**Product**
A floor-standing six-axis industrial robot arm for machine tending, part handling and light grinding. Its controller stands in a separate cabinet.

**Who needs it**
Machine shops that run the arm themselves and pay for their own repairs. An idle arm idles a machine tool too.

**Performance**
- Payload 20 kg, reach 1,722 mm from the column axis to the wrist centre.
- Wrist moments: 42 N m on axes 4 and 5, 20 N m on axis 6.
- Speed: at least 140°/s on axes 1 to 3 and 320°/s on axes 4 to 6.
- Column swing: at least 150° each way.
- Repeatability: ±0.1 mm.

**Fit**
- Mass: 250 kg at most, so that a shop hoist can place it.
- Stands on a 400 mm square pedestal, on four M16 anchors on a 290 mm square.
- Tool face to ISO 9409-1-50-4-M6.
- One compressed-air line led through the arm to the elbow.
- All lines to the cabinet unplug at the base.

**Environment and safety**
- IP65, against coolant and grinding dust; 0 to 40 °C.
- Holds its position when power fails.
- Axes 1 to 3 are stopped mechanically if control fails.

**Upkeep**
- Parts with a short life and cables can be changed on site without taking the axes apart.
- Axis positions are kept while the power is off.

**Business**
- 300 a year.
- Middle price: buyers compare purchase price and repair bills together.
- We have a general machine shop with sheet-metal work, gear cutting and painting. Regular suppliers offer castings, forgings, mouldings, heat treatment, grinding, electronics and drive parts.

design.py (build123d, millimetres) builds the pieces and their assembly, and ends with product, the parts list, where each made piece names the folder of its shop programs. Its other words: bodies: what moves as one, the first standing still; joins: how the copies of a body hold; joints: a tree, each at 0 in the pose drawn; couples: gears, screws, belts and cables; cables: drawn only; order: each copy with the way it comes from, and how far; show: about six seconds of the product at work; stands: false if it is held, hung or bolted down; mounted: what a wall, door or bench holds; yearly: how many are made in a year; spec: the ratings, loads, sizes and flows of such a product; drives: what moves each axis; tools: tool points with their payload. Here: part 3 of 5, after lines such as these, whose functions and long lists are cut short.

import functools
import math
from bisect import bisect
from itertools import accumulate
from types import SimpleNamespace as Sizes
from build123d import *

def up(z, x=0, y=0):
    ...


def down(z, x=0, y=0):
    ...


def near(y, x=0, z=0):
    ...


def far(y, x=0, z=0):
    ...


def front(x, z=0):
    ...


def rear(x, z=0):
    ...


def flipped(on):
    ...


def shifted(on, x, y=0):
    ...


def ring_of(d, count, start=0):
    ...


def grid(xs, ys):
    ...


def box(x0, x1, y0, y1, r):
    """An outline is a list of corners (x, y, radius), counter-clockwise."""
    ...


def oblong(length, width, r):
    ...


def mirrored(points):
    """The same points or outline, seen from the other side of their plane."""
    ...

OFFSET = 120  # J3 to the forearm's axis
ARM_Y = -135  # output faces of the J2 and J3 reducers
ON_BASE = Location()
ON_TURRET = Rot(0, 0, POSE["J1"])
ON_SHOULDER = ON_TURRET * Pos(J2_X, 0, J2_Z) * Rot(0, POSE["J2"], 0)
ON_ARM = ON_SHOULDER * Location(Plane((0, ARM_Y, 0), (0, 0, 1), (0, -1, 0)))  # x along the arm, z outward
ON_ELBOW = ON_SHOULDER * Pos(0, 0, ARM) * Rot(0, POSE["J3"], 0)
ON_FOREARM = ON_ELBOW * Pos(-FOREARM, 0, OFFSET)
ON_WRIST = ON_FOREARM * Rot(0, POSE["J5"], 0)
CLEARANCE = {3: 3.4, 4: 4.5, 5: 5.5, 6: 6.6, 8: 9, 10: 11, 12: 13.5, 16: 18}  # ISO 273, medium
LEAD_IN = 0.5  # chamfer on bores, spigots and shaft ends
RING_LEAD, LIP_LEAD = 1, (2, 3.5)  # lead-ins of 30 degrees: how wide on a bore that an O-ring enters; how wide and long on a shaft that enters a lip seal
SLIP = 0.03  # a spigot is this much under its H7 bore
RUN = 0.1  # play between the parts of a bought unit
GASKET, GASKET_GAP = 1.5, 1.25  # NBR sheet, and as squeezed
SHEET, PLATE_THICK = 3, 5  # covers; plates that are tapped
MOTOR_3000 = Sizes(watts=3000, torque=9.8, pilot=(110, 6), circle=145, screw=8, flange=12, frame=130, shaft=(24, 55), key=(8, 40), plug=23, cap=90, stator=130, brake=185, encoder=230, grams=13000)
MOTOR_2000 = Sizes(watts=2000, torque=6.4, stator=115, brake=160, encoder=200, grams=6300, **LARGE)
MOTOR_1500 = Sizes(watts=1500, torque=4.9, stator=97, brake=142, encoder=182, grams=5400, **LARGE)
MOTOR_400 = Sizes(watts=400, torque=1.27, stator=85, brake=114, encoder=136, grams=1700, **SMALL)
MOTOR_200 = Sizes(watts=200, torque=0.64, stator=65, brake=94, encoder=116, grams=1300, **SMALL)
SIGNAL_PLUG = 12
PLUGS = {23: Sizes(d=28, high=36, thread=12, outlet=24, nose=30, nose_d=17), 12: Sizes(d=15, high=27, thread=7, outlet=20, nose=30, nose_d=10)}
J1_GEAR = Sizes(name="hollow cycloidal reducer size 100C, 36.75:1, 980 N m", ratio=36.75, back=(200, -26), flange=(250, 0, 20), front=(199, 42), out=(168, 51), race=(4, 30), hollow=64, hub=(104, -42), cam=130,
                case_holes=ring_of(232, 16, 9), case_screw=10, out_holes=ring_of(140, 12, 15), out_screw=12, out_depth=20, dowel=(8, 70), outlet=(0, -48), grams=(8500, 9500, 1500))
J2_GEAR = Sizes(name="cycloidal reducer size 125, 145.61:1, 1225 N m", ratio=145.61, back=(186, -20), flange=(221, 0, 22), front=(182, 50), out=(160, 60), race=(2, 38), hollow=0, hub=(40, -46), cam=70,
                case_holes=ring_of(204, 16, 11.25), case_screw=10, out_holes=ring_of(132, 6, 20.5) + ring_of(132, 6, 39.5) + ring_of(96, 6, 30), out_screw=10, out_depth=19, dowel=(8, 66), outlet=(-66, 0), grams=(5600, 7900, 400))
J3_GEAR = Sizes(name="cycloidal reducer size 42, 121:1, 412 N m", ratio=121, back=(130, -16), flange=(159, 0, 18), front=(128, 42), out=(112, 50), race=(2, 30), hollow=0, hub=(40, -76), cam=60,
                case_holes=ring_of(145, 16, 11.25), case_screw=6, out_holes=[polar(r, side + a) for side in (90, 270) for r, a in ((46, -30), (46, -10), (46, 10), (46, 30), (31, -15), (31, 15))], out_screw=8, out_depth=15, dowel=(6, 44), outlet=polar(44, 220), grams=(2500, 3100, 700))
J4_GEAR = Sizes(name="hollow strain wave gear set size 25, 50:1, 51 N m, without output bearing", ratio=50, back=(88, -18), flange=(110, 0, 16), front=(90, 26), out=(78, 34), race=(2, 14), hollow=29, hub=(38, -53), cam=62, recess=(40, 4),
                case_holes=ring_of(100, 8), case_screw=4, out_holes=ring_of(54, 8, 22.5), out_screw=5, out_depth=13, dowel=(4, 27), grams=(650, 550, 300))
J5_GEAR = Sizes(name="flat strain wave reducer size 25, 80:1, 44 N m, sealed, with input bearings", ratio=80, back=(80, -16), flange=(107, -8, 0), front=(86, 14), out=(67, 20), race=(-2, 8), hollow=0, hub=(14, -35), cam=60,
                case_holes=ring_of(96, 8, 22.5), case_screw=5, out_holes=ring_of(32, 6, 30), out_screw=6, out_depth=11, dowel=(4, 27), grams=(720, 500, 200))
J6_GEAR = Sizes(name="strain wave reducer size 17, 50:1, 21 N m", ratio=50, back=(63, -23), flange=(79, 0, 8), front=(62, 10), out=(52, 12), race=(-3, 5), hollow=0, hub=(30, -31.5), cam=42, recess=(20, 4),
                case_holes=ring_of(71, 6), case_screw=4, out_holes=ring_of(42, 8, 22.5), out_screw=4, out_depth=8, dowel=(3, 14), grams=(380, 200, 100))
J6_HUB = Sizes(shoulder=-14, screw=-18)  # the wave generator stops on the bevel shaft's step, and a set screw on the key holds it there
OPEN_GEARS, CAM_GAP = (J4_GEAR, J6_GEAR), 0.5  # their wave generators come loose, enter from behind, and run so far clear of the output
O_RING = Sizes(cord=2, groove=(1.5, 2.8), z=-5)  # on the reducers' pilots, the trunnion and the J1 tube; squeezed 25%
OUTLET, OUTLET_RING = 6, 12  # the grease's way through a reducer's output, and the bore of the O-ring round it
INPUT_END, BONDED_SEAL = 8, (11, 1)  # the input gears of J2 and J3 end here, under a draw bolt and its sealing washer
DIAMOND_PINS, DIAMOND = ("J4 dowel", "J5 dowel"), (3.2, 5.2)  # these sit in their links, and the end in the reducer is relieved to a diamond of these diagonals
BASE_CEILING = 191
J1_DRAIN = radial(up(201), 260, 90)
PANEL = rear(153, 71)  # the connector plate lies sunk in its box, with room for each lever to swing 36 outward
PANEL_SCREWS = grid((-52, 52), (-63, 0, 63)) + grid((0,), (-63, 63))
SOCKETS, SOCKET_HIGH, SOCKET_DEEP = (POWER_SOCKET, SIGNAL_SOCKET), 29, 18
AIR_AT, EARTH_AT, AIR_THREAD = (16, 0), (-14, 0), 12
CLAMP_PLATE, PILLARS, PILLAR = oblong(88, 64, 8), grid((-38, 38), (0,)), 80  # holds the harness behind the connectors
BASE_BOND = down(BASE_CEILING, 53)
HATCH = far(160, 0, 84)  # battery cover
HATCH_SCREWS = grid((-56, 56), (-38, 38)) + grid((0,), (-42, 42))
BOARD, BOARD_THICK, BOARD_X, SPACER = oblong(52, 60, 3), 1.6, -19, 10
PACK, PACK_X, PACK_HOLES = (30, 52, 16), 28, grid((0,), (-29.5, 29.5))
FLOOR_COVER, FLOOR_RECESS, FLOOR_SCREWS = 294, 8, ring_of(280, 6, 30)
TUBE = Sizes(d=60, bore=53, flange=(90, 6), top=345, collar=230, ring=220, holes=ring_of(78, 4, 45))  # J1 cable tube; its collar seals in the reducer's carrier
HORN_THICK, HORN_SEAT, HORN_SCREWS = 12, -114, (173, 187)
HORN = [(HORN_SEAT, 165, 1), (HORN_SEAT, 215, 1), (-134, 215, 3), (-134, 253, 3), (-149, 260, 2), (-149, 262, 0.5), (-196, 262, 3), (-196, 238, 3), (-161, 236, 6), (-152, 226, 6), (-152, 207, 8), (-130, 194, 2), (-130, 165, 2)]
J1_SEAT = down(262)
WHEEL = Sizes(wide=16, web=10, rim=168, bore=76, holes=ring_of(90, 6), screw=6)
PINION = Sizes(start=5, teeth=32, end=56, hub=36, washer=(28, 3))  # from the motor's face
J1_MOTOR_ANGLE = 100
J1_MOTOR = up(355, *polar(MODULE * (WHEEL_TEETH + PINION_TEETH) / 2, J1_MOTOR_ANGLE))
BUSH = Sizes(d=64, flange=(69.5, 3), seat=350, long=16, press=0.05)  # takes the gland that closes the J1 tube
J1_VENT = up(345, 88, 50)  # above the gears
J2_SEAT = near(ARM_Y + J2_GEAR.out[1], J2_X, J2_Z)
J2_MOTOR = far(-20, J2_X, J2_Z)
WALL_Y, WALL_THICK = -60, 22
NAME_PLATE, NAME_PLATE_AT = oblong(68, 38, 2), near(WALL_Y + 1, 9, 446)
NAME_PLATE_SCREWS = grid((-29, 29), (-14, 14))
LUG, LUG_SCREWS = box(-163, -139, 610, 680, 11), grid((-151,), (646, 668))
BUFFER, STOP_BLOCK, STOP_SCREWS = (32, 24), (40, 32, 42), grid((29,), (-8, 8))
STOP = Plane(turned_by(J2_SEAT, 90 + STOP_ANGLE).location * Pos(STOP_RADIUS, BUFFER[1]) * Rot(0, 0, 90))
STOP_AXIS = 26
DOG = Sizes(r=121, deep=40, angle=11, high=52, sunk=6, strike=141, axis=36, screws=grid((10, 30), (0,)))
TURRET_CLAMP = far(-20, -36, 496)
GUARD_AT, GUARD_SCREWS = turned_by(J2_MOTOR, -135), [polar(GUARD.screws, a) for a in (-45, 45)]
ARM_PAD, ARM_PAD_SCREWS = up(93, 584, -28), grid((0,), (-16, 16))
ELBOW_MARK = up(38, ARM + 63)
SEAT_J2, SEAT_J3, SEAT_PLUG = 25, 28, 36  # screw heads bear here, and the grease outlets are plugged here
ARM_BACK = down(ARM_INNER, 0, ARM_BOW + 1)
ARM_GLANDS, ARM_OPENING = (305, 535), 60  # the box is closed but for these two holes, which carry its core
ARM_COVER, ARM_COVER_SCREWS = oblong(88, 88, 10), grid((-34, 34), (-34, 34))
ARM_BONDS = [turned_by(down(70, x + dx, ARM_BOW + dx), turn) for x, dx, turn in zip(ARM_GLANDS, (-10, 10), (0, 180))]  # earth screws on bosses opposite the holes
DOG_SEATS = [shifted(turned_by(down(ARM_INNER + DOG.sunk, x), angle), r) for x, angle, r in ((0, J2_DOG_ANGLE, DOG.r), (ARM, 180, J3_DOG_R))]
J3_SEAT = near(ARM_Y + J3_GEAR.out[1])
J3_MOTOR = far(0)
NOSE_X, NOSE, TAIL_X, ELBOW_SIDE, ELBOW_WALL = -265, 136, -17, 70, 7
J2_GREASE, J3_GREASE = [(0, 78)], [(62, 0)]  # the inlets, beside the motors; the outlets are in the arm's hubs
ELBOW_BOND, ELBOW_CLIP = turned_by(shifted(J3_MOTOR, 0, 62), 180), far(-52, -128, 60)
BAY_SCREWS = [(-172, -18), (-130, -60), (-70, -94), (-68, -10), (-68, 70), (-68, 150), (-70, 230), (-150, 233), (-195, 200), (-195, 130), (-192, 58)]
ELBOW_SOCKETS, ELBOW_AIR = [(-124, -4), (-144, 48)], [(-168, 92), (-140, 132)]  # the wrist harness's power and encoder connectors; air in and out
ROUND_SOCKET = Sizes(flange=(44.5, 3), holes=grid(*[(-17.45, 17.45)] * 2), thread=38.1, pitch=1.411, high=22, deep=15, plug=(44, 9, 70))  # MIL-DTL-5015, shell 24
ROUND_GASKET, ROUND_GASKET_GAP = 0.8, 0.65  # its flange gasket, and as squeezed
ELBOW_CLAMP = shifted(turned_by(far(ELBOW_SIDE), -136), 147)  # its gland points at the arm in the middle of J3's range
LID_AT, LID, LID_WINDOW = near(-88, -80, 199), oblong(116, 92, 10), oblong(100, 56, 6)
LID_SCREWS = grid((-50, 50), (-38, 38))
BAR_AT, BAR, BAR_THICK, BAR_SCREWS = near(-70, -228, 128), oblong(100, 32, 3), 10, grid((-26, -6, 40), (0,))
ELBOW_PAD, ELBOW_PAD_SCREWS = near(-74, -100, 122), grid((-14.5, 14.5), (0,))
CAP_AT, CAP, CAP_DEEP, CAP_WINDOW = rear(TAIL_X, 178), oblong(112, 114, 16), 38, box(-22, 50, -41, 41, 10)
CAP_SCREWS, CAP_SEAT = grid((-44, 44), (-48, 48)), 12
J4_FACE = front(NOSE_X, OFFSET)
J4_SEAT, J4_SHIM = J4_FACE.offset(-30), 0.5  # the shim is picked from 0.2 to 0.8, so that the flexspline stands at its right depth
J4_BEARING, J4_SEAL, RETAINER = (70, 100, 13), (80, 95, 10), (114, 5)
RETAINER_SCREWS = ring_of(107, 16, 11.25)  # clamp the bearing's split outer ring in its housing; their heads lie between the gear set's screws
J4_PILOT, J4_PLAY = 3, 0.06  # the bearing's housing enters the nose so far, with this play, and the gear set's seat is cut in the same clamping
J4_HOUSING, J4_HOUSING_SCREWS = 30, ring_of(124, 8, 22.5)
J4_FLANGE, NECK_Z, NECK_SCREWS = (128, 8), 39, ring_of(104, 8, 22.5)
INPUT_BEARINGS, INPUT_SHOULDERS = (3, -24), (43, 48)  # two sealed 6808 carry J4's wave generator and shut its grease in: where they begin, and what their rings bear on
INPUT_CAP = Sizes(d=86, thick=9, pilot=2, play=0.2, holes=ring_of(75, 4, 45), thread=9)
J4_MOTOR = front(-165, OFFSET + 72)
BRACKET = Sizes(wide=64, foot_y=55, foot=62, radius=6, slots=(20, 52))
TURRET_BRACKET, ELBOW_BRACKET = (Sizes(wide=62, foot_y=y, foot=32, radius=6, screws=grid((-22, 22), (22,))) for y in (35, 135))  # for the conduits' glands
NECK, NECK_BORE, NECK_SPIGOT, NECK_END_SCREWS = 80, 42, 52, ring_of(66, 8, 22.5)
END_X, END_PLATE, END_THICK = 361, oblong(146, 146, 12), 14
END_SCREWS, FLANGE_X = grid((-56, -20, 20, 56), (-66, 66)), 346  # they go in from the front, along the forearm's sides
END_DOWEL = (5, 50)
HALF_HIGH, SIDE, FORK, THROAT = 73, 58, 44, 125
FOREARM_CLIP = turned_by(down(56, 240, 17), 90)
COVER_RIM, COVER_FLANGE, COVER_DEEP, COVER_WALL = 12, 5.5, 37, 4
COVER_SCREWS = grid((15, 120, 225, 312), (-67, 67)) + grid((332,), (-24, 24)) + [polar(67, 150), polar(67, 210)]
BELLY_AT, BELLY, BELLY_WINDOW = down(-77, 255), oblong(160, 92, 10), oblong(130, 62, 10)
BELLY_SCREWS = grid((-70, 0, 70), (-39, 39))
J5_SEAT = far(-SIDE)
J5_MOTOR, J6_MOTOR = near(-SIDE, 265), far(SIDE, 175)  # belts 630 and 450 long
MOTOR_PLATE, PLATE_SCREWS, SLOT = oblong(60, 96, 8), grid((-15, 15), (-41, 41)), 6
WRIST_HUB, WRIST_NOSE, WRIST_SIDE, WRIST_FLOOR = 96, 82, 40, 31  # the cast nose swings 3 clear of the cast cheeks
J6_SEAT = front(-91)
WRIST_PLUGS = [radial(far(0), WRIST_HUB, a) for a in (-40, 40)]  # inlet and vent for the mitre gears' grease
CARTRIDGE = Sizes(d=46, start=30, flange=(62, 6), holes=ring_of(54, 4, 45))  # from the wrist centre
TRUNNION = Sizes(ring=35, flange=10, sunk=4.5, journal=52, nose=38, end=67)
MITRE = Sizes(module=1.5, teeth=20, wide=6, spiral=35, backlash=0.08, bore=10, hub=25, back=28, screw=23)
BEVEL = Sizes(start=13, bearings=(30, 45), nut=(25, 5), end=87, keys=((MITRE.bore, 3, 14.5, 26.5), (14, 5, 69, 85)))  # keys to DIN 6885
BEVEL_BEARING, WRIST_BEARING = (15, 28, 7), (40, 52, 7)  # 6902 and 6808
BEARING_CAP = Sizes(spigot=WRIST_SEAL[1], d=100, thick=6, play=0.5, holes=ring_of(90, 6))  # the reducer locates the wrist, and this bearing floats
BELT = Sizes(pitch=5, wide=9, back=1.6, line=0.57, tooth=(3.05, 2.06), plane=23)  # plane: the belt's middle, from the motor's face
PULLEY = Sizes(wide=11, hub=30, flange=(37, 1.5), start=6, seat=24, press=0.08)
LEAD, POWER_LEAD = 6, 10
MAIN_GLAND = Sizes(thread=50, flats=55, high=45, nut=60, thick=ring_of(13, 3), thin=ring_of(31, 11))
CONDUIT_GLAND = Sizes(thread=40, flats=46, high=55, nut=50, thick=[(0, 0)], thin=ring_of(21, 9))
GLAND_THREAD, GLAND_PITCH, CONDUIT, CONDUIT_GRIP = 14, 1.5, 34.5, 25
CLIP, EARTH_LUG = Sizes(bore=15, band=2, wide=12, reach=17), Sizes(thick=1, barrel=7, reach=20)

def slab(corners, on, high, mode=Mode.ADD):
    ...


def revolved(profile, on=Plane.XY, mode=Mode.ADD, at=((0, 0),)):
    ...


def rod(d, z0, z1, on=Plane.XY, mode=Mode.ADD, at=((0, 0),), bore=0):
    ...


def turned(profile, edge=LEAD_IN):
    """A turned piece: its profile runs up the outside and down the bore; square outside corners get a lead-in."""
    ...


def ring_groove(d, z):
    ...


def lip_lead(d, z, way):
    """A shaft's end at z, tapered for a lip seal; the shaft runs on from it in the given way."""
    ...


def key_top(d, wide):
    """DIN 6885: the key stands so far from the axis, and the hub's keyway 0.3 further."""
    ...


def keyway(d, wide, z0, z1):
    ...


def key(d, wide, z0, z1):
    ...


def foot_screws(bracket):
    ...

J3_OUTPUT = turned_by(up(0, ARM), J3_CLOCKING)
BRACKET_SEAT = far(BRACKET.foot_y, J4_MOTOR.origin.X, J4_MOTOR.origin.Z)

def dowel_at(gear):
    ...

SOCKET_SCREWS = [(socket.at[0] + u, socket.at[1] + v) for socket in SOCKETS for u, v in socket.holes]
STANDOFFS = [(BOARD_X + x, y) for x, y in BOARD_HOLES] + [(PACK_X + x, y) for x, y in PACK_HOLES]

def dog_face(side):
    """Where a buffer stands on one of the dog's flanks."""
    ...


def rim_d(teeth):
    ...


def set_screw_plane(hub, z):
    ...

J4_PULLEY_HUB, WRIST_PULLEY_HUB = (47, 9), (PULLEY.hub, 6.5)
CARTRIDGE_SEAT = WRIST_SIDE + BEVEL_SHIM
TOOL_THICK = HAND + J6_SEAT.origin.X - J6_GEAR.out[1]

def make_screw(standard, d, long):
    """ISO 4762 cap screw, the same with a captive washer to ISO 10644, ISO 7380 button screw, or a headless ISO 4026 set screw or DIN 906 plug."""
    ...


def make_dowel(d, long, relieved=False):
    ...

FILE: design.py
def make_round_gasket():
    size, square = ROUND_SOCKET, ROUND_SOCKET.flange[0]
    with BuildPart() as seal:
        slab(oblong(square, square, 4), up(0), ROUND_GASKET)
        rod(size.thread, 0, ROUND_GASKET, mode=Mode.SUBTRACT)
        rod(CLEARANCE[3], 0, ROUND_GASKET, at=size.holes, mode=Mode.SUBTRACT)
    return seal.part


def make_round_plug():
    """With its coupling nut, and a back shell that clamps and seals its three leads."""
    size, (nut, start, end) = ROUND_SOCKET, ROUND_SOCKET.plug
    with BuildPart() as plug:
        revolved([(size.thread, start), (nut, start), (nut, 30), (37, 32), (37, end - 14), (28, end - 10), (28, end), (0, end), (0, size.high), (size.thread, size.high)])
    return plug.part


def make_bearing_ring(size, outer):
    bore, d, wide = size
    split_d = bore + 0.32 * (d - bore) + RUN * outer
    vee = [(split_d, 0), (split_d, 0.25 * wide), (split_d + 0.3 * (d - bore), wide / 2), (split_d, 0.75 * wide), (split_d, wide)]
    with BuildPart() as ring:
        revolved([*vee[::-1], (d, 0), (d, wide)] if outer else [(bore, 0), *vee, (bore, wide)])
    return ring.part


def make_lip_seal(bore, d, wide):
    """Drawn as fitted, without the oversize of its rubber jacket and the undersize of its lip."""
    with BuildPart() as seal:
        revolved([(bore + 2, 0), (d, 0), (d, wide), (d - 3, wide), (d - 3, 2), (bore + 5, 2), (bore + 5, wide - 1), (bore + 1.5, wide - 1), (bore, wide - 2.5)])
    return seal.part


def make_o_ring(bore):
    """For a shaft that stands in this bore."""
    with BuildPart() as ring:
        Torus(bore / 2 - O_RING.groove[0] + O_RING.cord / 2, O_RING.cord / 2)
    return ring.part


def make_outlet_ring():
    with BuildPart() as ring:
        Torus((OUTLET_RING + O_RING.cord) / 2, O_RING.cord / 2)
    return ring.part


def pilot_ring(gear):
    """The diameter and place of the O-ring on a reducer's pilot; J5's goes into its cheek nose first."""
    return (gear.front[0], -O_RING.z) if gear is J5_GEAR else (gear.back[0], O_RING.z)


def make_reducer_case(gear):
    (back, z0), (flange, f0, f1), (nose, z1), (c0, c1), out, gap = gear.back, gear.flange, gear.front, gear.race, gear.out[0], RUN / 2
    room, hub = gear.cam + 1, gear.hub[0] + RUN
    mouth = [(room, z0 + LEAD_IN), (room + 2 * LEAD_IN, z0)] if gear in OPEN_GEARS else [(room, z0 + 3 - gap), (hub, z0 + 3 - gap), (hub, z0)]
    with BuildPart() as case:
        revolved([(back - 2, z0), (back, z0 + 1), (back, f0), (flange - 1, f0), (flange, f0 + 0.5), (flange, f1 - 0.5), (flange - 1, f1), (nose, f1), (nose, z1 - 1), (nose - 2, z1), (out + RUN, z1), (out + RUN, c1 + gap),
                  (out + 6 + RUN, c1 + gap), (out + 6 + RUN, c0 - gap), (room, c0 - gap), *mouth])
        rod(CLEARANCE[gear.case_screw], f0, f1, at=gear.case_holes, mode=Mode.SUBTRACT)
        if gear is J4_GEAR:
            rod(4, z0, z0 + INPUT_CAP.thread, at=INPUT_CAP.holes, mode=Mode.SUBTRACT)
        else:
            ring_groove(*pilot_ring(gear))
    return case.part


def make_reducer_output(gear):
    (d, z), (c0, c1) = gear.out, gear.race
    with BuildPart() as output:
        revolved([(gear.hollow, c0), (d + 6, c0), (d + 6, c1), (d, c1), (d, z - LEAD_IN), (d - 2 * LEAD_IN, z), (gear.hollow, z)])
        rod(gear.out_screw, z - gear.out_depth, z, at=gear.out_holes, mode=Mode.SUBTRACT)
        rod(gear.dowel[0], z - 1.25 * gear.dowel[0], z, at=dowel_at(gear), mode=Mode.SUBTRACT)
        if hasattr(gear, "recess"):
            rod(gear.recess[0], z - gear.recess[1], z, mode=Mode.SUBTRACT)
        if hasattr(gear, "outlet"):
            seat, deep = OUTLET_RING + 2 * O_RING.cord, O_RING.groove[0]
            revolved([(0, c0), (OUTLET, c0), (OUTLET, z - deep), (seat, z - deep), (seat, z), (0, z)], mode=Mode.SUBTRACT, at=[gear.outlet])
        if gear is J1_GEAR:
            revolved([(0, z - 2), (gear.hollow, z - 2), (gear.hollow + 2 * RING_LEAD, z), (0, z)], mode=Mode.SUBTRACT)
        elif gear in (J2_GEAR, J3_GEAR):
            rod(gear.hub[0] + 1, c0, INPUT_END + 10, mode=Mode.SUBTRACT)
        elif gear is J4_GEAR:
            seat, relief, floor = WRIST_BEARING[1], INPUT_SHOULDERS[1], INPUT_BEARINGS[0] + WRIST_BEARING[2]
            revolved([(0, c0), (seat + 2 * LEAD_IN, c0), (seat, c0 + LEAD_IN), (seat, floor), (relief, floor), (relief, floor + 1), (0, floor + 1)], mode=Mode.SUBTRACT)
    return output.part


def make_input_gear(gear, motor, face):
    """For J2 and J3: it is drawn on to the motor's keyed shaft, and its bore is closed but for the draw bolt's hole, which a washer seals, so that no grease passes. The motor's face lies at z = face."""
    (hub, z0), (shaft, long) = gear.hub, motor.shaft
    with BuildPart() as pinion:
        revolved([(shaft, z0), (hub - 1, z0), (hub, z0 + 0.5), *lip_lead(hub, INPUT_END, -1), (CLEARANCE[6], INPUT_END), (CLEARANCE[6], face + long), (shaft, face + long)])
        keyway(shaft, motor.key[0], z0, face + long)
    return pinion.part


def make_reducer_input(gear, motor=None):
    """The input sleeve or wave generator; with a motor, it has that shaft's keyed bore and a thread for a set screw."""
    (hub, z0), shoulder = gear.hub, J6_HUB.shoulder if gear is J6_GEAR else gear.back[1] + 3
    end = gear.race[0] - (CAM_GAP if gear in OPEN_GEARS else RUN / 2)
    with BuildPart() as sleeve:
        revolved([(gear.hollow, z0), (hub - 1, z0), (hub, z0 + 0.5), (hub, shoulder), (gear.cam, shoulder), (gear.cam, end), (gear.hollow, end)])
        if motor:
            rod(motor.shaft[0], z0, end, mode=Mode.SUBTRACT)
            keyway(motor.shaft[0], motor.key[0], z0, end)
            rod(4, -hub / 2, 0, set_screw_plane(hub, J6_HUB.screw), Mode.SUBTRACT)
        elif gear is J1_GEAR:
            rod(WHEEL.bore - SLIP, z0 - 6, z0, bore=gear.hollow)
            rod(WHEEL.screw, z0, z0 + 12, at=WHEEL.holes, mode=Mode.SUBTRACT)
        elif gear is J4_GEAR:
            (journal, _, wide), (ahead, behind) = WRIST_BEARING, INPUT_BEARINGS
            turned([(gear.hollow, behind - 1), (journal, behind - 1), (journal, ahead + wide), (gear.hollow, ahead + wide)])
            rod(INPUT_SHOULDERS[0], behind + wide, ahead, bore=gear.hollow)
            slab(box(hub / 2 - 1.5, hub, -hub, hub, 0), up(z0), 22, Mode.SUBTRACT)
        else:
            key(hub, 5, z0 + 1, shoulder - 5)
    return sleeve.part


def sockets(motor):
    """Where the power and the encoder socket stand on the motor, with their threads."""
    return {"power": (rear((motor.frame - 6) / 2 + 1, -(motor.stator + motor.brake) / 2), motor.plug), "encoder": (rear(motor.cap / 2 + 1, -(motor.brake + motor.encoder) / 2), SIGNAL_PLUG)}


def socket_on(motor, which):
    on, d = sockets(motor)[which]
    rod(d + 3, -4, 0, on)
    rod(d, 0, PLUGS[d].thread, on)


def make_motor_stator(motor):
    half, (pilot, high), shaft = motor.frame / 2, motor.pilot, motor.shaft[0] + 5
    with BuildPart() as stator:
        slab(oblong(motor.frame, motor.frame, motor.frame / 10), up(0), -motor.flange)
        with BuildSketch(up(-motor.flange)):
            RegularPolygon(half, 8, major_radius=False, rotation=22.5)
        extrude(amount=motor.flange - motor.stator)
        revolved([(0, 0), (pilot, 0), (pilot, high - LEAD_IN), (pilot - 2 * LEAD_IN, high), (0, high)])
        rod(shaft + RUN, -motor.stator, high, mode=Mode.SUBTRACT)
        rod(half + 1, 8 - motor.stator - RUN, RUN - 12, mode=Mode.SUBTRACT)
        rod(CLEARANCE[motor.screw], -motor.flange, 0, at=ring_of(motor.circle, 4, 45), mode=Mode.SUBTRACT)
    return stator.part


def make_motor_brake(motor):
    with BuildPart() as brake:
        rod(motor.frame - 6, -motor.brake, -motor.stator, bore=motor.shaft[0] + 1)
        rod(0.6 * motor.frame + 1, -motor.stator - 10.5, -motor.stator - 5.5, mode=Mode.SUBTRACT)
        socket_on(motor, "power")
    return brake.part


def make_motor_encoder(motor):
    with BuildPart() as encoder:
        revolved([(0, -motor.encoder), (motor.cap - 6, -motor.encoder), (motor.cap, 3 - motor.encoder), (motor.cap, -motor.brake), (0, -motor.brake)])
        rod(0.7 * motor.cap, -motor.brake - 10, -motor.brake, mode=Mode.SUBTRACT)
        socket_on(motor, "encoder")
    return encoder.part


def make_motor_rotor(motor):
    """The keyed shaft, with its magnets, brake disc and code disc."""
    (d, long), (wide, key_long) = motor.shaft, motor.key
    with BuildPart() as rotor:
        revolved([(0, -motor.brake), (d, -motor.brake), (d, -motor.stator), (d + 5, -motor.stator), (d + 5, PINION.start), (d, PINION.start), (d, long - LEAD_IN), (d - 2 * LEAD_IN, long), (0, long)])
        rod(motor.frame / 2, 8 - motor.stator, -12)
        rod(0.6 * motor.frame, -motor.stator - 10, -motor.stator - 6)
        revolved([(0, -motor.brake - 6), (0.6 * motor.cap, -motor.brake - 6), (0.6 * motor.cap, -motor.brake - 5), (8, -motor.brake - 5), (8, -motor.brake), (0, -motor.brake)])
        key(d, wide, long - 1.5 - key_long, long - 1.5)
        if motor.plug > SIGNAL_PLUG:
            rod(6, long - 16, long, mode=Mode.SUBTRACT)
    return rotor.part

def make_plug(thread):
    """An angled, keyed plug with a coupling nut; its cable leaves along +x."""
    size = PLUGS[thread]
    with BuildPart() as plug:
        revolved([(thread, 0), (size.d, 0), (size.d, size.high - 2), (size.d - 4, size.high), (0, size.high), (0, size.thread), (thread, size.thread)])
        rod(size.nose_d, thread / 2 + 0.5, size.nose, rear(0, size.outlet))
    return plug.part


def make_belt(span, driver, driven):
    """It lies about z = 0, from the driver at the origin to the driven pulley at x = span; the teeth in mesh are left out."""
    r0, r1, half, deep = rim_d(driver) / 2, rim_d(driven) / 2, BELT.tooth[0] / 2, BELT.tooth[1]
    lean = math.asin((r1 - r0) / span)

    def loop(grow, teeth):
        along, out = Vector(math.cos(lean), math.sin(lean)), Vector(-math.sin(lean), math.cos(lean))
        flank = [(s + u, v) for s in teeth for u, v in ((-half, 0), (-half / 2, -deep), (half / 2, -deep), (half, 0))]
        upper = [along * u + out * (r0 + grow + v) for u, v in [(0, 0), *flank, (span * math.cos(lean), 0)]]
        lower = [Vector(p.X, -p.Y) for p in upper]
        lines = [Edge.make_line(p, q) for side in (upper, lower) for p, q in zip(side, side[1:])]
        return Wire([*lines, Edge.make_three_point_arc(upper[0], (-r0 - grow, 0), lower[0]), Edge.make_three_point_arc(upper[-1], (span + r1 + grow, 0), lower[-1])])

    with BuildPart() as belt:
        band = Face(loop(BELT.back, []), [loop(0, [k * BELT.pitch for k in range(3, int(span / BELT.pitch) - 2)])])
        extrude(band.moved(Pos(0, 0, -BELT.wide / 2)), BELT.wide, dir=(0, 0, 1))
    return belt.part


def make_lock_nut():
    d, thick = BEVEL.nut
    with BuildPart() as nut:
        revolved([(BEVEL_BEARING[0], 0), (BEVEL_BEARING[0] + 4, 0), (d, 1.5), (d, thick), (BEVEL_BEARING[0], thick)])
        with PolarLocations(d / 2, 4):
            Box(4, 4, 2 * thick, mode=Mode.SUBTRACT)
    return nut.part


MITRE_CONE = MITRE.module * MITRE.teeth / math.sqrt(2)  # apex to heel


def on_cone(across, height):
    """A point at the heel of a mitre gear, from its apex: round the pitch cone, and above it."""
    return Vector((MITRE_CONE + height) / math.sqrt(2), across, (MITRE_CONE - height) / math.sqrt(2))


def mitre_gap(scale, hand):
    """A tooth gap at this share of the cone's length: involutes on the back cone, turned along the spiral."""
    angle, m, flank = math.radians(20), MITRE.module, []
    roll = lambda a: math.tan(a) - a
    for r in (MITRE_CONE + m * h for h in (-0.8, -0.4, 0, 0.4, 0.8, 1.3)):
        half = (math.pi * m + MITRE.backlash) / 4 / MITRE_CONE - roll(angle) + roll(math.acos(MITRE_CONE * math.cos(angle) / r))
        flank.append((r * math.sin(half), r * math.cos(half) - MITRE_CONE))
    left, right = ([on_cone(side * a, h) * scale for a, h in flank] for side in (1, -1))
    gap = Wire([Edge.make_spline(left), Edge.make_line(left[-1], right[-1]), Edge.make_spline(right), Edge.make_three_point_arc(right[0], on_cone(0, -1.15 * m) * scale, left[0])])
    return gap.moved(Rot(0, 0, hand * math.degrees(math.tan(math.radians(MITRE.spiral)) * math.sqrt(2) * math.log(scale))))


def make_mitre_gear(hand):
    """z counts from its apex."""
    heel = on_cone(0, 0.8 * MITRE.module)
    toe = heel * (1 - MITRE.wide / MITRE_CONE)
    with BuildPart() as gear:
        revolved([(MITRE.bore, toe.Z), (2 * toe.X, toe.Z), (2 * heel.X, heel.Z), (MITRE.hub, heel.Z + heel.X - MITRE.hub / 2), (MITRE.hub, MITRE.back), (MITRE.bore, MITRE.back)])
        gap = Solid.make_loft([mitre_gap(scale, hand) for scale in (0.58, 0.7, 0.82, 0.94, 1.06)])
        add([gap.moved(Rot(0, 0, 360 * k / MITRE.teeth)) for k in range(MITRE.teeth)], mode=Mode.SUBTRACT)
        keyway(*BEVEL.keys[0][:2], toe.Z, MITRE.back)
        rod(4, -7, 0, set_screw_plane(MITRE.hub, MITRE.screw), Mode.SUBTRACT)
    return gear.part


def make_key(d, wide, z0, z1):
    with BuildPart() as feather:
        key(d, wide, z0, z1)
    return feather.part


def make_buffer():
    d, long = BUFFER
    with BuildPart() as buffer:
        revolved([(0, -11), (8, -11), (8, 0), (d, 0), (d, long - 3), (d - 6, long), (0, long)])
    return buffer.part


def make_grease_port():
    with BuildPart() as port:
        slab(oblong(26, 26, 3), up(0), 7)
        revolved([(0, -9), (10, -9), (10, 7), (11, 7), (11, 9), (5, 10), (6.5, 13), (4, 15), (0, 15)])
    return port.part


def make_air_fitting():
    with BuildPart() as fitting:
        with BuildSketch():
            RegularPolygon(8.5, 6, major_radius=False)
        extrude(amount=5)
        rod(AIR_THREAD, -14, 16)
        rod(LEAD, -14, 16, mode=Mode.SUBTRACT)
    return fitting.part


def make_bulkhead_socket(size):
    """Its lever is drawn shut, on the side that faces away from the other connector."""
    (long, wide), side = size.body, math.copysign(1, size.at[1])
    with BuildPart() as socket:
        slab(box(-long / 2 - 3, long / 2 + 3, *sorted((-4 * side, (wide / 2 + 6) * side)), 2), up(12), SOCKET_HIGH - 12)
        slab(oblong(long + 3, wide + 6, 1), up(12), SOCKET_HIGH, Mode.SUBTRACT)
        rod(6, -long / 2 - 4, long / 2 + 4, rear(0, 16))
        slab(oblong(*size.flange, 4), up(0), 4)
        slab(oblong(long, wide, 2), up(-SOCKET_DEEP), SOCKET_DEEP + SOCKET_HIGH)
        slab(oblong(long - 5, wide - 5, 1), up(6), SOCKET_HIGH, Mode.SUBTRACT)
        rod(2.5, 6, 16, at=grid([long * k / 7 for k in (-2.5, -1.5, -0.5, 0.5, 1.5, 2.5)], (-9, -3, 3, 9)))
        rod(CLEARANCE[4], 0, 4, at=size.holes, mode=Mode.SUBTRACT)
    return socket.part


def make_battery_pack():
    wide, long, high = PACK
    with BuildPart() as pack:
        slab(oblong(wide, long, 6), up(0), high)
        slab(oblong(10, long + 14, 2), up(0), BOARD_THICK)
        rod(3.2, 0, BOARD_THICK, at=PACK_HOLES, mode=Mode.SUBTRACT)
    return pack.part


# ---------------------------------------------------------------- where the pieces sit
def at(frame, on, z=0, turn=0):
    return frame * on.location * Pos(0, 0, z) * Rot(0, 0, turn)


def each(place, points):
    return [place * Pos(x, y) for x, y in points]


def way(place):
    return Plane(place).z_dir


def over(place):
    """The same place, facing the other way."""
    return place * Rot(180, 0, 0)


J1_CASE, J1_OUT = at(ON_TURRET, J1_SEAT), at(ON_BASE, J1_SEAT)
J2_CASE, J2_OUT = at(ON_TURRET, J2_SEAT), at(ON_ARM, up(0), -J2_GEAR.out[1])
J3_CASE, J3_OUT = at(ON_ELBOW, J3_SEAT), at(ON_ARM, J3_OUTPUT, -J3_GEAR.out[1])
J4_CASE, J4_NOSE = at(ON_ELBOW, J4_SEAT), at(ON_ELBOW, J4_FACE)
J4_BACK, J4_INPUT_BEARINGS = at(J4_CASE, down(J4_GEAR.back[1])), [J4_CASE * Pos(0, 0, z) for z in INPUT_BEARINGS]
J5_CASE, J5_OUT = at(ON_FOREARM, J5_SEAT), at(ON_WRIST, J5_SEAT)
J6_CASE = at(ON_WRIST, J6_SEAT)
J6_INPUT = J6_CASE * Rot(0, 0, 180 / MITRE.teeth)
WHEEL_AT = at(ON_TURRET, up(J1_SEAT.origin.Z - J1_GEAR.hub[1]), turn=J1_MOTOR_ANGLE)
CARTRIDGES = [at(ON_WRIST, far(0)), at(ON_WRIST, front(0))]
BEVELS = [CARTRIDGES[0], CARTRIDGES[1] * Rot(0, 0, 180 / MITRE.teeth)]

# For each axis: its motor, the link that carries it, where its shaft lies, how the housing is turned, and how its two plugs are
MOTORS = {
    "J1": Sizes(size=MOTOR_2000, link="turret", shaft=at(ON_TURRET, flipped(J1_MOTOR), turn=-J1_MOTOR_ANGLE), turn=J1_MOTOR_ANGLE - 90, plugs=(50, 60)),
    "J2": Sizes(size=MOTOR_3000, link="turret", shaft=at(ON_TURRET, flipped(J2_MOTOR)), turn=-90, plugs=(0, -75)),
    "J3": Sizes(size=MOTOR_1500, link="elbow", shaft=at(ON_ELBOW, flipped(J3_MOTOR)), turn=180, plugs=(150, 180)),
    "J4": Sizes(size=MOTOR_400, link="elbow", shaft=at(ON_ELBOW, J4_MOTOR), turn=-90, plugs=(60, 60)),
    "J5": Sizes(size=MOTOR_400, link="forearm", shaft=at(ON_FOREARM, J5_MOTOR), turn=0, plugs=(-60, 40)),
    "J6": Sizes(size=MOTOR_200, link="forearm", shaft=at(ON_FOREARM, J6_MOTOR), turn=0, plugs=(20, 60)),
}
SHAFT = {axis: m.shaft for axis, m in MOTORS.items()}
HOUSING = {axis: m.shaft * Rot(0, 0, m.turn) for axis, m in MOTORS.items()}
PLUG = {(axis, which): at(HOUSING[axis], on, turn=turn) for axis, m in MOTORS.items() for (which, (on, _)), turn in zip(sockets(m.size).items(), m.plugs)}
LARGE_PLUGS = [(axis, "power") for axis in ("J1", "J2", "J3")]
BELT_AXES = ("J4", "J5", "J6")
SMALL_PLUGS, ENCODER_PLUGS = [(axis, "power") for axis in BELT_AXES], [(axis, "encoder") for axis in MOTORS]
SMALL_PULLEYS = [SHAFT[axis] * Pos(0, 0, BELT.plane) for axis in BELT_AXES]
J4_PULLEY = at(ON_ELBOW, rear(J4_MOTOR.origin.X - BELT.plane, OFFSET))
WRIST_PULLEYS = [at(ON_FOREARM, far(-SIDE - BELT.plane)), BEVELS[0] * Pos(0, 0, SIDE + BELT.plane)]
SET_SCREWS = [*(at(p, set_screw_plane(PULLEY.hub, PULLEY.start - BELT.plane + 5)) for p in SMALL_PULLEYS),
              *(at(p, set_screw_plane(hub, -(PULLEY.wide + long) / 2)) for p, (hub, long) in zip((J4_PULLEY, *WRIST_PULLEYS), (J4_PULLEY_HUB, WRIST_PULLEY_HUB, WRIST_PULLEY_HUB))),
              *(at(p, rear(key_top(*BEVEL.keys[0][:2]) + 6, MITRE.screw)) for p in BEVELS), at(J6_INPUT, set_screw_plane(J6_GEAR.hub[0], J6_HUB.screw))]
PANEL_FACE, HATCH_FACE = at(ON_BASE, PANEL, GASKET_GAP + PLATE_THICK), at(ON_BASE, HATCH, GASKET_GAP + SHEET)
BOARD_AT, PACK_AT = (over(HATCH_FACE) * Pos(x, 0, SPACER) for x in (BOARD_X, PACK_X))
STOP_AT, DOGS = at(ON_TURRET, STOP), [at(ON_ARM, seat) for seat in DOG_SEATS]
BUFFERS = [at(STOP_AT, front(0, STOP_AXIS)), at(DOGS[0], dog_face(1)), *(at(DOGS[1], dog_face(side)) for side in (1, -1))]
GREASE_PLUGS = [at(ON_BASE, J1_DRAIN), at(ON_TURRET, J1_VENT), *each(at(ON_TURRET, J2_MOTOR), J2_GREASE), *each(at(ON_ARM, up(SEAT_PLUG)), [J2_GEAR.outlet]),
                *each(at(ON_ARM, J3_OUTPUT, SEAT_PLUG), [J3_GEAR.outlet]), *each(at(ON_ELBOW, J3_MOTOR), J3_GREASE), *(at(ON_WRIST, port) for port in WRIST_PLUGS)]
OUTLET_RINGS = [place * Pos(*gear.outlet, gear.out[1] - O_RING.groove[0] + O_RING.cord / 2) for place, gear in ((J1_OUT, J1_GEAR), (J2_OUT, J2_GEAR), (J3_OUT, J3_GEAR))]
ARM_COVERS, ELBOW_COVER_AT = [at(ON_ARM, shifted(ARM_BACK, x)) for x in ARM_GLANDS], at(ON_ELBOW, far(ELBOW_SIDE))
ELBOW_SOCKETS_AT, ELBOW_AIR_AT = [ELBOW_COVER_AT * Pos(x, -z, -ROUND_GASKET_GAP) for x, z in ELBOW_SOCKETS], [ELBOW_COVER_AT * Pos(x, -z, PLATE_THICK) for x, z in ELBOW_AIR]
CLAMP_AT, BUSH_AT = over(PANEL_FACE) * Pos(0, 0, PLATE_THICK + PILLAR), at(ON_TURRET, up(BUSH.seat))
TURRET_FOOT, ELBOW_FOOT = at(ON_TURRET, TURRET_CLAMP), at(ON_ELBOW, ELBOW_CLAMP, PLATE_THICK, turn=-90)
GLAND_BRACKETS = [at(foot, near(-size.screws[0][1], 0, size.foot_y + PLATE_THICK), turn=180) for foot, size in ((TURRET_FOOT, TURRET_BRACKET), (ELBOW_FOOT, ELBOW_BRACKET))]
MAIN_GLANDS = [CLAMP_AT * Pos(0, 0, PLATE_THICK), BUSH_AT * Pos(0, 0, BUSH.long) * Rot(0, 0, 110)]
CONDUIT_GLANDS = [place * Pos(0, 0, PLATE_THICK) * Rot(0, 0, turn) for place, turn in zip((GLAND_BRACKETS[0], *ARM_COVERS, GLAND_BRACKETS[1]), (180, 180, 0, 90))]
MAIN_NUT, *CONDUIT_NUTS = (over(place * Pos(0, 0, -PLATE_THICK)) for place in (MAIN_GLANDS[0], *CONDUIT_GLANDS))
LUGS = [at(ON_BASE, BASE_BOND), *(at(ON_ARM, bond) for bond in ARM_BONDS), at(ON_ELBOW, ELBOW_BOND)]
CLIPS = [at(ON_ELBOW, ELBOW_CLIP), at(ON_FOREARM, FOREARM_CLIP)]
NECK_AT, END_AT = J4_NOSE * Pos(0, 0, NECK_Z), at(ON_FOREARM, rear(END_X))
SIDES = [at(ON_FOREARM, near(-SIDE)), at(ON_FOREARM, far(SIDE))]
TOOL_AT = J6_CASE * Pos(0, 0, J6_GEAR.out[1])

# Dowels that clock each link on what drives it: place, diameter, length
DOWELS = {name: (place * Pos(gear.dowel[1], 0, gear.out[1] - 1.25 * gear.dowel[0]), gear.dowel[0], long) for name, place, gear, long in (
    ("J1 dowel", J1_OUT, J1_GEAR, 20), ("J2 dowel", J2_OUT, J2_GEAR, 20), ("J3 dowel", J3_OUT, J3_GEAR, 16), ("J4 dowel", J4_CASE, J4_GEAR, 10), ("J5 dowel", J5_OUT, J5_GEAR, 10), ("J6 dowel", J6_CASE, J6_GEAR, 6))}
DOWELS["Neck dowel"] = (NECK_AT * Pos(END_DOWEL[1], 0, -4), END_DOWEL[0], 8)
DOWELS["Forearm dowel"] = (END_AT * Pos(END_DOWEL[1], 0, -8), END_DOWEL[0], 16)

CAP_SCREW, WASHER_SCREW, BUTTON = "ISO4762", "ISO10644", "ISO7380"


def screw_set(link, standard, d, long, place, z, points=((0, 0),)):
    """Screws whose heads bear z above the place, or above each of a list of places."""
    return Sizes(link=link, size=(standard, d, long), places=[spot for one_place in (place if isinstance(place, list) else [place]) for spot in each(one_place * Pos(0, 0, z), points)])


def motor_screws(axis, long):
    m = MOTORS[axis]
    return screw_set(m.link, CAP_SCREW, m.size.screw, long, over(HOUSING[axis]), m.size.flange, ring_of(m.size.circle, 4, 45))


def case_screws(link, gear, long, place):
    return screw_set(link, CAP_SCREW, gear.case_screw, long, place, gear.flange[2] - gear.flange[1], gear.case_holes)


# Cap screws are of class 12.9; where they bear on aluminium or go into it, they are tightened as class 8.8.
# Every screw and fitting goes in with a thread locker, which also seals the holes that are tapped through; the earth screws go in dry.
SCREWS = {
    "Floor screw": screw_set("base", BUTTON, 5, 12, at(ON_BASE, down(FLOOR_RECESS)), GASKET_GAP + SHEET, FLOOR_SCREWS),
    "Connector plate screw": screw_set("base", BUTTON, 5, 12, PANEL_FACE, 0, PANEL_SCREWS),
    "Connector screw": screw_set("base", CAP_SCREW, 4, 10, PANEL_FACE, GASKET_GAP + 4, SOCKET_SCREWS),
    "Earth screw": screw_set("base", CAP_SCREW, 5, 12, PANEL_FACE, 0, [EARTH_AT]),
    "Pillar screw": screw_set("base", CAP_SCREW, 6, 16, CLAMP_AT, PLATE_THICK, PILLARS),
    "Base bond screw": screw_set("base", CAP_SCREW, 5, 10, LUGS[0], EARTH_LUG.thick),
    "Battery cover screw": screw_set("base", BUTTON, 5, 12, HATCH_FACE, 0, HATCH_SCREWS),
    "Board screw": screw_set("base", BUTTON, 3, 6, over(HATCH_FACE), SPACER + BOARD_THICK, STANDOFFS),
    "J1 output screw": screw_set("base", CAP_SCREW, 12, 35, at(ON_BASE, down(BASE_CEILING)), 0, J1_GEAR.out_holes),
    "J1 tube screw": screw_set("base", CAP_SCREW, 5, 14, at(ON_BASE, down(BASE_CEILING)), TUBE.flange[1], TUBE.holes),
    "Horn screw": screw_set("base", CAP_SCREW, 6, 25, at(ON_BASE, front(HORN[-1][0])), 0, grid(HORN_SCREWS, (0,))),
    "J1 case screw": case_screws("turret", J1_GEAR, 35, J1_CASE),
    "Centre gear screw": screw_set("J1 input", CAP_SCREW, WHEEL.screw, 20, WHEEL_AT, WHEEL.web, WHEEL.holes),
    "Pinion screw": screw_set("J1 rotor", CAP_SCREW, 6, 16, SHAFT["J1"], PINION.end + PINION.washer[1]),
    "J1 motor screw": motor_screws("J1", 20),
    "J2 case screw": case_screws("turret", J2_GEAR, 40, J2_CASE),
    "J2 motor screw": motor_screws("J2", 25),
    "J2 draw bolt": screw_set("J2 rotor", CAP_SCREW, 6, 20, J2_CASE, INPUT_END + BONDED_SEAL[1]),
    "Guard screw": screw_set("turret", CAP_SCREW, 5, 12, at(ON_TURRET, GUARD_AT), SHEET, GUARD_SCREWS),
    "Stop block screw": screw_set("turret", CAP_SCREW, 8, 55, STOP_AT, STOP_BLOCK[2], STOP_SCREWS),
    "Name plate screw": screw_set("turret", BUTTON, 3, 6, at(ON_TURRET, NAME_PLATE_AT), 1, NAME_PLATE_SCREWS),
    "Lug screw": screw_set("turret", CAP_SCREW, 8, 10, at(ON_TURRET, near(WALL_Y + 3)), 0, LUG_SCREWS),
    "Turret bracket screw": screw_set("turret", CAP_SCREW, 6, 16, TURRET_FOOT, PLATE_THICK, foot_screws(TURRET_BRACKET)),
    "J2 output screw": screw_set("arm", CAP_SCREW, 10, 40, ON_ARM, SEAT_J2, J2_GEAR.out_holes),
    "J3 output screw": screw_set("arm", CAP_SCREW, 8, 40, at(ON_ARM, J3_OUTPUT), SEAT_J3, J3_GEAR.out_holes),
    "Dog screw": screw_set("arm", CAP_SCREW, 12, 70, DOGS, DOG.high, DOG.screws),
    "Arm cover screw": screw_set("arm", BUTTON, 5, 12, ARM_COVERS, PLATE_THICK, ARM_COVER_SCREWS),
    "Arm bond screw": screw_set("arm", CAP_SCREW, 5, 10, LUGS[1:3], EARTH_LUG.thick),
    "Arm pad screw": screw_set("arm", BUTTON, 6, 8, at(ON_ARM, ARM_PAD), 0, ARM_PAD_SCREWS),
    "Zero mark screw": screw_set("arm", BUTTON, 6, 8, at(ON_ARM, ELBOW_MARK), 0),
    "J3 case screw": case_screws("elbow", J3_GEAR, 30, J3_CASE),
    "J3 motor screw": motor_screws("J3", 25),
    "J3 draw bolt": screw_set("J3 rotor", CAP_SCREW, 6, 50, J3_CASE, INPUT_END + BONDED_SEAL[1]),
    "Elbow bond screw": screw_set("elbow", CAP_SCREW, 5, 10, LUGS[3], EARTH_LUG.thick),
    "Elbow clip screw": screw_set("elbow", CAP_SCREW, 5, 10, CLIPS[0], CLIP.band - 0.5),
    "J4 case screw": case_screws("elbow", J4_GEAR, 25, J4_CASE),
    "J4 input cap screw": screw_set("elbow", CAP_SCREW, 4, 16, J4_BACK, INPUT_CAP.thick, INPUT_CAP.holes),
    "J4 retainer screw": screw_set("elbow", CAP_SCREW, 3, 12, over(J4_NOSE), J4_PILOT + RETAINER[1], RETAINER_SCREWS),
    "J4 housing screw": screw_set("elbow", CAP_SCREW, 5, 35, J4_NOSE, J4_HOUSING - 6, J4_HOUSING_SCREWS),
    "Bracket screw": screw_set("elbow", WASHER_SCREW, 6, 16, at(ON_ELBOW, BRACKET_SEAT), PLATE_THICK, grid(BRACKET.slots, (0,))),
    "J4 motor screw": motor_screws("J4", 12),
    "Elbow cover screw": screw_set("elbow", BUTTON, 4, 12, ELBOW_COVER_AT, PLATE_THICK, mirrored(BAY_SCREWS)),
    "Elbow socket screw": screw_set("elbow", CAP_SCREW, 3, 8, [over(place) for place in ELBOW_SOCKETS_AT], ROUND_SOCKET.flange[1], ROUND_SOCKET.holes),
    "Elbow bracket screw": screw_set("elbow", CAP_SCREW, 6, 12, ELBOW_FOOT, PLATE_THICK, foot_screws(ELBOW_BRACKET)),
    "Lid screw": screw_set("elbow", BUTTON, 4, 12, at(ON_ELBOW, LID_AT), GASKET_GAP + SHEET, LID_SCREWS),
    "Index bar screw": screw_set("elbow", CAP_SCREW, 5, 12, at(ON_ELBOW, BAR_AT), BAR_THICK - 5.5, BAR_SCREWS),
    "Elbow pad screw": screw_set("elbow", BUTTON, 6, 8, at(ON_ELBOW, ELBOW_PAD), 0, ELBOW_PAD_SCREWS),
    "Rear cap screw": screw_set("elbow", CAP_SCREW, 4, 20, at(ON_ELBOW, CAP_AT), CAP_SEAT, CAP_SCREWS),
    "J4 output screw": screw_set("forearm", CAP_SCREW, 5, 35, NECK_AT, -11, J4_GEAR.out_holes),
    "Neck screw": screw_set("forearm", CAP_SCREW, 6, 16, NECK_AT, J4_FLANGE[1], NECK_SCREWS),
    "End plate screw": screw_set("forearm", CAP_SCREW, 6, 16, over(END_AT), -7, NECK_END_SCREWS),
    "Forearm screw": screw_set("forearm", CAP_SCREW, 6, 25, over(END_AT), END_X - FLANGE_X, END_SCREWS),
    "Forearm clip screw": screw_set("forearm", CAP_SCREW, 5, 10, CLIPS[1], CLIP.band - 0.5),
    "J5 case screw": case_screws("forearm", J5_GEAR, 20, over(J5_CASE)),
    "Bearing cap screw": screw_set("forearm", CAP_SCREW, 4, 12, SIDES[1], BEARING_CAP.thick, BEARING_CAP.holes),
    "J5 motor screw": motor_screws("J5", 12),
    "J6 motor screw": motor_screws("J6", 12),
    "J5 plate screw": screw_set("forearm", WASHER_SCREW, 5, 14, SHAFT["J5"], PLATE_THICK, PLATE_SCREWS),
    "J6 plate screw": screw_set("forearm", WASHER_SCREW, 5, 14, SHAFT["J6"], PLATE_THICK, PLATE_SCREWS),
    "Near cover screw": screw_set("forearm", BUTTON, 4, 10, SIDES[0], COVER_FLANGE - 1.5, COVER_SCREWS),
    "Far cover screw": screw_set("forearm", BUTTON, 4, 10, SIDES[1], COVER_FLANGE - 1.5, COVER_SCREWS),
    "Hatch screw": screw_set("forearm", BUTTON, 4, 10, at(ON_FOREARM, BELLY_AT), SHEET, BELLY_SCREWS),
    "J5 output screw": screw_set("wrist", CAP_SCREW, 6, 16, CARTRIDGES[0], -WRIST_FLOOR, J5_GEAR.out_holes),
    "Trunnion screw": screw_set("wrist", CAP_SCREW, 4, 14, CARTRIDGES[0], CARTRIDGE_SEAT + TRUNNION.flange - TRUNNION.sunk, CARTRIDGE.holes),
    "Cartridge screw": screw_set("wrist", CAP_SCREW, 4, 14, CARTRIDGES[1], CARTRIDGE_SEAT + CARTRIDGE.flange[1], CARTRIDGE.holes),
    "J6 case screw": case_screws("wrist", J6_GEAR, 16, J6_CASE),
    "Flange screw": screw_set("flange", CAP_SCREW, 4, 12, TOOL_AT, TOOL_THICK - 6, J6_GEAR.out_holes),
}


def screws(name):
    return [place * make_screw(*SCREWS[name].size) for place in SCREWS[name].places]


def dowel(name):
    place, d, long = DOWELS[name]
    return place * make_dowel(d, long, name in DIAMOND_PINS)


def placed(piece, places):
    return [place * piece for place in places]


def pilot_o_ring(case, gear):
    d, z = pilot_ring(gear)
    return case * Pos(0, 0, z) * make_o_ring(d)


# ---------------------------------------------------------------- the harness
# A gland behind the connectors grips all the leads. They lie in a loop round the base, rise through the lined J1 tube, and are gripped and sealed by a gland on the turret:
# 1 m takes the twist of J1. Those for J3 to J6, the air hose and an earth wire go on in a conduit over J2, through the upper arm, and in a second conduit over J3, each held at both ends.
# The conduits are 780 and 620 long between their glands; over the whole range they bend to a radius of 100 at the least, and touch nothing.
# The wrist harness runs from the elbow's two sockets to the J4 motor, and between two clips through the J4 tube to the wrist motors.
# Both are made up and tested on the bench, with moulded motor plugs. Each lead is fed with its other end first, whose crimped contacts are then clicked into their connector.
# The sockets unscrew from their cover, and a new J4 belt goes on over them.
FRAMES = {"base": ON_BASE, "turret": ON_TURRET, "arm": ON_SHOULDER, "elbow": ON_ELBOW, "forearm": ON_FOREARM}
UP, FORWARD = (0, 0, 1), (-1, 0, 0)


def via(link, *points):
    """Places on a lead's way, each given by a point and a heading."""
    return [(link, FRAMES[link] * Plane(point, z_dir=heading).location) for point, heading in zip(points[::2], points[1::2])]


def onward(places, more):
    """The way goes on through more places, each turned so that leads which lie side by side don't twist on the way to it."""
    for link, place in more:
        last, z = Plane(places[-1][1]), way(place)
        x = last.x_dir - (last.z_dir + z) * (last.x_dir.dot(z) / (1 + last.z_dir.dot(z)))
        places = [*places, (link, Plane(place.position, x, z).location)]
    return places


def beside(places, offset):
    return [(link, place * Pos(*offset)) for link, place in places]


def backward(places):
    return [(link, over(place)) for link, place in reversed(places)]


def through(link, gland, size):
    return [(link, gland * Pos(0, 0, z)) for z in (-GLAND_THREAD, size.high)]


def into(axis, which):
    size = PLUGS[sockets(MOTORS[axis].size)[which][1]]
    return [(MOTORS[axis].link, at(PLUG[axis, which], front(size.nose, size.outlet)))]


def into_lug(link, k):
    return [(link, at(LUGS[k], front(EARTH_LUG.reach, EARTH_LUG.barrel / 2 + 0.2)))]


def from_panel(socket, pin):
    return [("base", over(PANEL_FACE * Pos(*socket.at) * Pos(*pin, GASKET_GAP - SOCKET_DEEP)))]


def lead(d, finish, places):
    return {"d": d, "finish": finish, "through": [[link, list(place.position), list(way(place))] for link, place in places]}


def conduit(places):
    ends = [(link, place * Pos(0, 0, z)) for (link, place), z in ((places[1], -CONDUIT_GRIP), (places[-2], CONDUIT_GRIP))]
    return lead(CONDUIT, "black plastic", [ends[0], *places[1:-1], ends[1]])


WAIST, IN_ARM = -ARM_BACK.origin.Y, ARM_Y - 52
TURRET_GLAND, LOWER_GLAND, UPPER_GLAND, ELBOW_GLAND = (through(link, gland, CONDUIT_GLAND) for link, gland in zip(("turret", "arm", "arm", "elbow"), CONDUIT_GLANDS))
J1_WAY = onward(through("base", MAIN_GLANDS[0], MAIN_GLAND), via("base",
    (-49, -5, 67), (-1, -0.6, -0.1), (-76, -46, 59), (-0.1, -1, -0.2), (-37, -108, 52), (1, -0.4, 0.1), (79, -45, 130), (0.3, 1, 0.5), (78, 25, 144), (-0.3, 1, -0.1),
    (-14, 112, 80), (-0.9, -0.2, -0.2), (-69, 52, 86), (-0.1, -1, 0.4), (-48, 8, 112), (1, -0.6, 0.7), (0, 0, 182), UP)) + through("turret", MAIN_GLANDS[1], MAIN_GLAND)
J2_WAY = onward(TURRET_GLAND, via("arm", (4, 128, 205), (-0.1, 1, 0.3), (18, 235, 325), UP, (24, 150, 415), (0, -1, 0.1), (14, 28, 362), (-0.1, -0.7, -1))) + backward(LOWER_GLAND)
ARM_WAY = onward(J2_WAY[-1:], via("arm", (WAIST, IN_ARM, ARM_GLANDS[0] + 56), UP, (WAIST, IN_ARM, ARM_GLANDS[1] - 56), UP))[1:]
J3_WAY = onward(UPPER_GLAND, via("arm", (53, 120, 519), (0.3, 0.9, 0.2), (65, 246, 677), (-0.3, 0, 1))) + backward(ELBOW_GLAND)
IN_CLIP = [[(link, at(clip, near(y, CLIP.reach, CLIP.bore / 2 + CLIP.band))) for y in (CLIP.wide / 2, -CLIP.wide / 2)] for link, clip in zip(("elbow", "forearm"), CLIPS)]
J4_WAY = onward(IN_CLIP[0], via("elbow", (-172, 0, OFFSET), FORWARD) + via("forearm", (END_X, 0, 0), FORWARD, (292, 0, 44), FORWARD) + backward(IN_CLIP[1]))

# For each line: its place in the connector, in the main glands and in the conduits, and its way from the last of them to its end
THICK, THIN, RING, CENTRE = MAIN_GLAND.thick, MAIN_GLAND.thin, CONDUIT_GLAND.thin, CONDUIT_GLAND.thick[0]
LEADS = {
    ("J1", "power"): ((8, -12), THICK[0], None, via("turret", (-55, 68, 464), (-0.8, 1, 0), (-88, 137, 445), (0.1, 1, 0))),
    ("J2", "power"): ((-3, -12), THICK[1], None, via("turret", (-58, 8, 462), (-1, 0.2, 0.3), (-116, 61, 439), (-0.7, 1, -0.5))),
    ("J3", "power"): ((-14, -12), THICK[2], CENTRE, via("elbow", (-169, 224, 100), (-1, 0.2, -0.9), (-180, 225, 51), (0.4, -0.2, -1))),
    ("J4", "power"): ((14, 5), THIN[9], RING[1], via("elbow", (-165, 191, 87), (-0.5, -0.2, -1), (-137, 185, 6), (0.9, -0.7, -0.8))),
    ("J5", "power"): ((-14, 5), THIN[6], RING[7], via("elbow", (-132, 209, 91), (-1, -0.3, -0.4), (-138, 174, 21), (0.5, -0.7, -1))),
    ("J6", "power"): ((0, 5), THIN[7], RING[8], via("elbow", (-141, 206, 93), (-1, -0.1, -0.7), (-144, 187, 28), (0.4, -0.5, -1))),
    ("J1", "encoder"): ((21, 9), THIN[0], None, via("turret", (-33, 44, 443), (-0.9, 1, 0.2), (-77, 108, 445), (0, 1, 0.4))),
    ("J2", "encoder"): ((0, 9), THIN[3], None, via("turret", (-43, 21, 444), (-0.6, 1, 0.1), (-73, 88, 435), (-0.3, 0.9, -0.1), (-85, 133, 435), (-0.3, 1, 0.1))),
    ("J3", "encoder"): ((-15, 9), THIN[5], RING[6], via("elbow", (-135, 221, 90), (-1, 0.1, -0.6), (-129, 224, 25), (1, 0, -0.9))),
    ("J4", "encoder"): ((14, 9), THIN[1], RING[3], via("elbow", (-148, 205, 127), (-0.9, -0.6, -0.6))),
    ("J5", "encoder"): ((7, 9), THIN[2], RING[4], via("elbow", (-156, 219, 97), (-0.9, -0.9, -0.8))),
    ("J6", "encoder"): ((-8, 9), THIN[4], RING[5], via("elbow", (-149, 217, 94), (-1, -0.6, -0.9))),
}
# For each wrist lead: its place in the elbow's connector and in the clips, and its ways before and after them
IN_PLUG, PAIRS = ring_of(9, 3), ring_of(8.6, 4, 45)
WRIST_LEADS = {
    ("J4", "power"): (IN_PLUG[0], None, via("elbow", (-112, -1, 43), (0.2, -0.6, 1), (-99, -33, 109), (0.2, -0.4, 1)), []),
    ("J5", "power"): (IN_PLUG[1], PAIRS[0], [], via("forearm", (186, -23, 61), (-1, -0.1, -0.1), (154, 3, 61), (-0.1, 1, 0), (200, 37, 56), (1, -0.1, -0.1), (288, 19, 55), (1, -0.2, -0.3))),
    ("J6", "power"): (IN_PLUG[2], PAIRS[1], [], via("forearm", (179, -8, 51), (-0.9, 0.4, -0.2), (166, 10, 45), (-0.1, 1, -0.3), (182, 35, 37), (1, 0.4, -0.1), (218, 23, 19), (0.8, -1, -0.8))),
    ("J4", "encoder"): (IN_PLUG[0], None, via("elbow", (-112, -7, 86), (0.7, -0.8, 1)), []),
    ("J5", "encoder"): (IN_PLUG[1], PAIRS[3], via("elbow", (-120, -33, 25), (0.6, -1, 0.6)), via("forearm", (173, 22, 50), (-1, -0.3, 0.3), (151, -12, 57), (0.2, -1, 0.1), (191, -37, 53), (1, 0.1, -0.1), (271, -23, 38), (1, 0.2, -0.3), (301, -12, 12), (0.5, 0.4, -1), (310, 9, -20), (0.2, 0.9, -0.6))),
    ("J6", "encoder"): (IN_PLUG[2], PAIRS[2], via("elbow", (-133, -22, 23), (0.5, -0.9, 0.2)), via("forearm", (183, 31, 42), (-1, 0.1, 0.4), (150, 4, 48), (-0.1, -1, 0.1), (190, -30, 61), (1, 0.2, 0))),
}


def from_base(start, main, ring, *ends):
    """Gives the places up to the turret's gland, or with a place in the conduits, up to the elbow's."""
    return [*start, *beside(J1_WAY, main), *(beside(J2_WAY + ARM_WAY + J3_WAY, ring) if ring else []), *(place for end in ends for place in end)]


def motor_leads(plug, pin, main, ring, rest):
    """One lead from the base to the motor; for the three wrist axes, two that meet in one of the elbow's connectors."""
    axis, which = plug
    k = ("power", "encoder").index(which)
    start = from_panel(SOCKETS[k], pin)
    if axis not in BELT_AXES:
        return [lead(POWER_LEAD if plug in LARGE_PLUGS else LEAD, "black rubber", from_base(start, main, ring, rest, into(*plug)))]
    in_plug, in_clip, before, after = WRIST_LEADS[plug]
    outside, inside = (beside([("elbow", over(ELBOW_SOCKETS_AT[k] * Pos(0, 0, z)))], in_plug) for z in (ROUND_SOCKET.plug[2], -ROUND_SOCKET.deep))
    return [lead(LEAD, "black rubber", places) for places in (from_base(start, main, ring, rest, outside), inside + before + (beside(J4_WAY, in_clip) if in_clip else []) + after + into(*plug))]


BOARD_PLUGS = {"J1": (14, 12), "J2": (14, -12), "J3": (-15, 0)}  # battery, second battery for the change, encoders
BOARD_PLUG = {name: BOARD_AT * Pos(x, y, BOARD_THICK) for name, (x, y) in BOARD_PLUGS.items()}
EARTH_STUD = [("base", PANEL_FACE * Pos(*EARTH_AT, -12))]
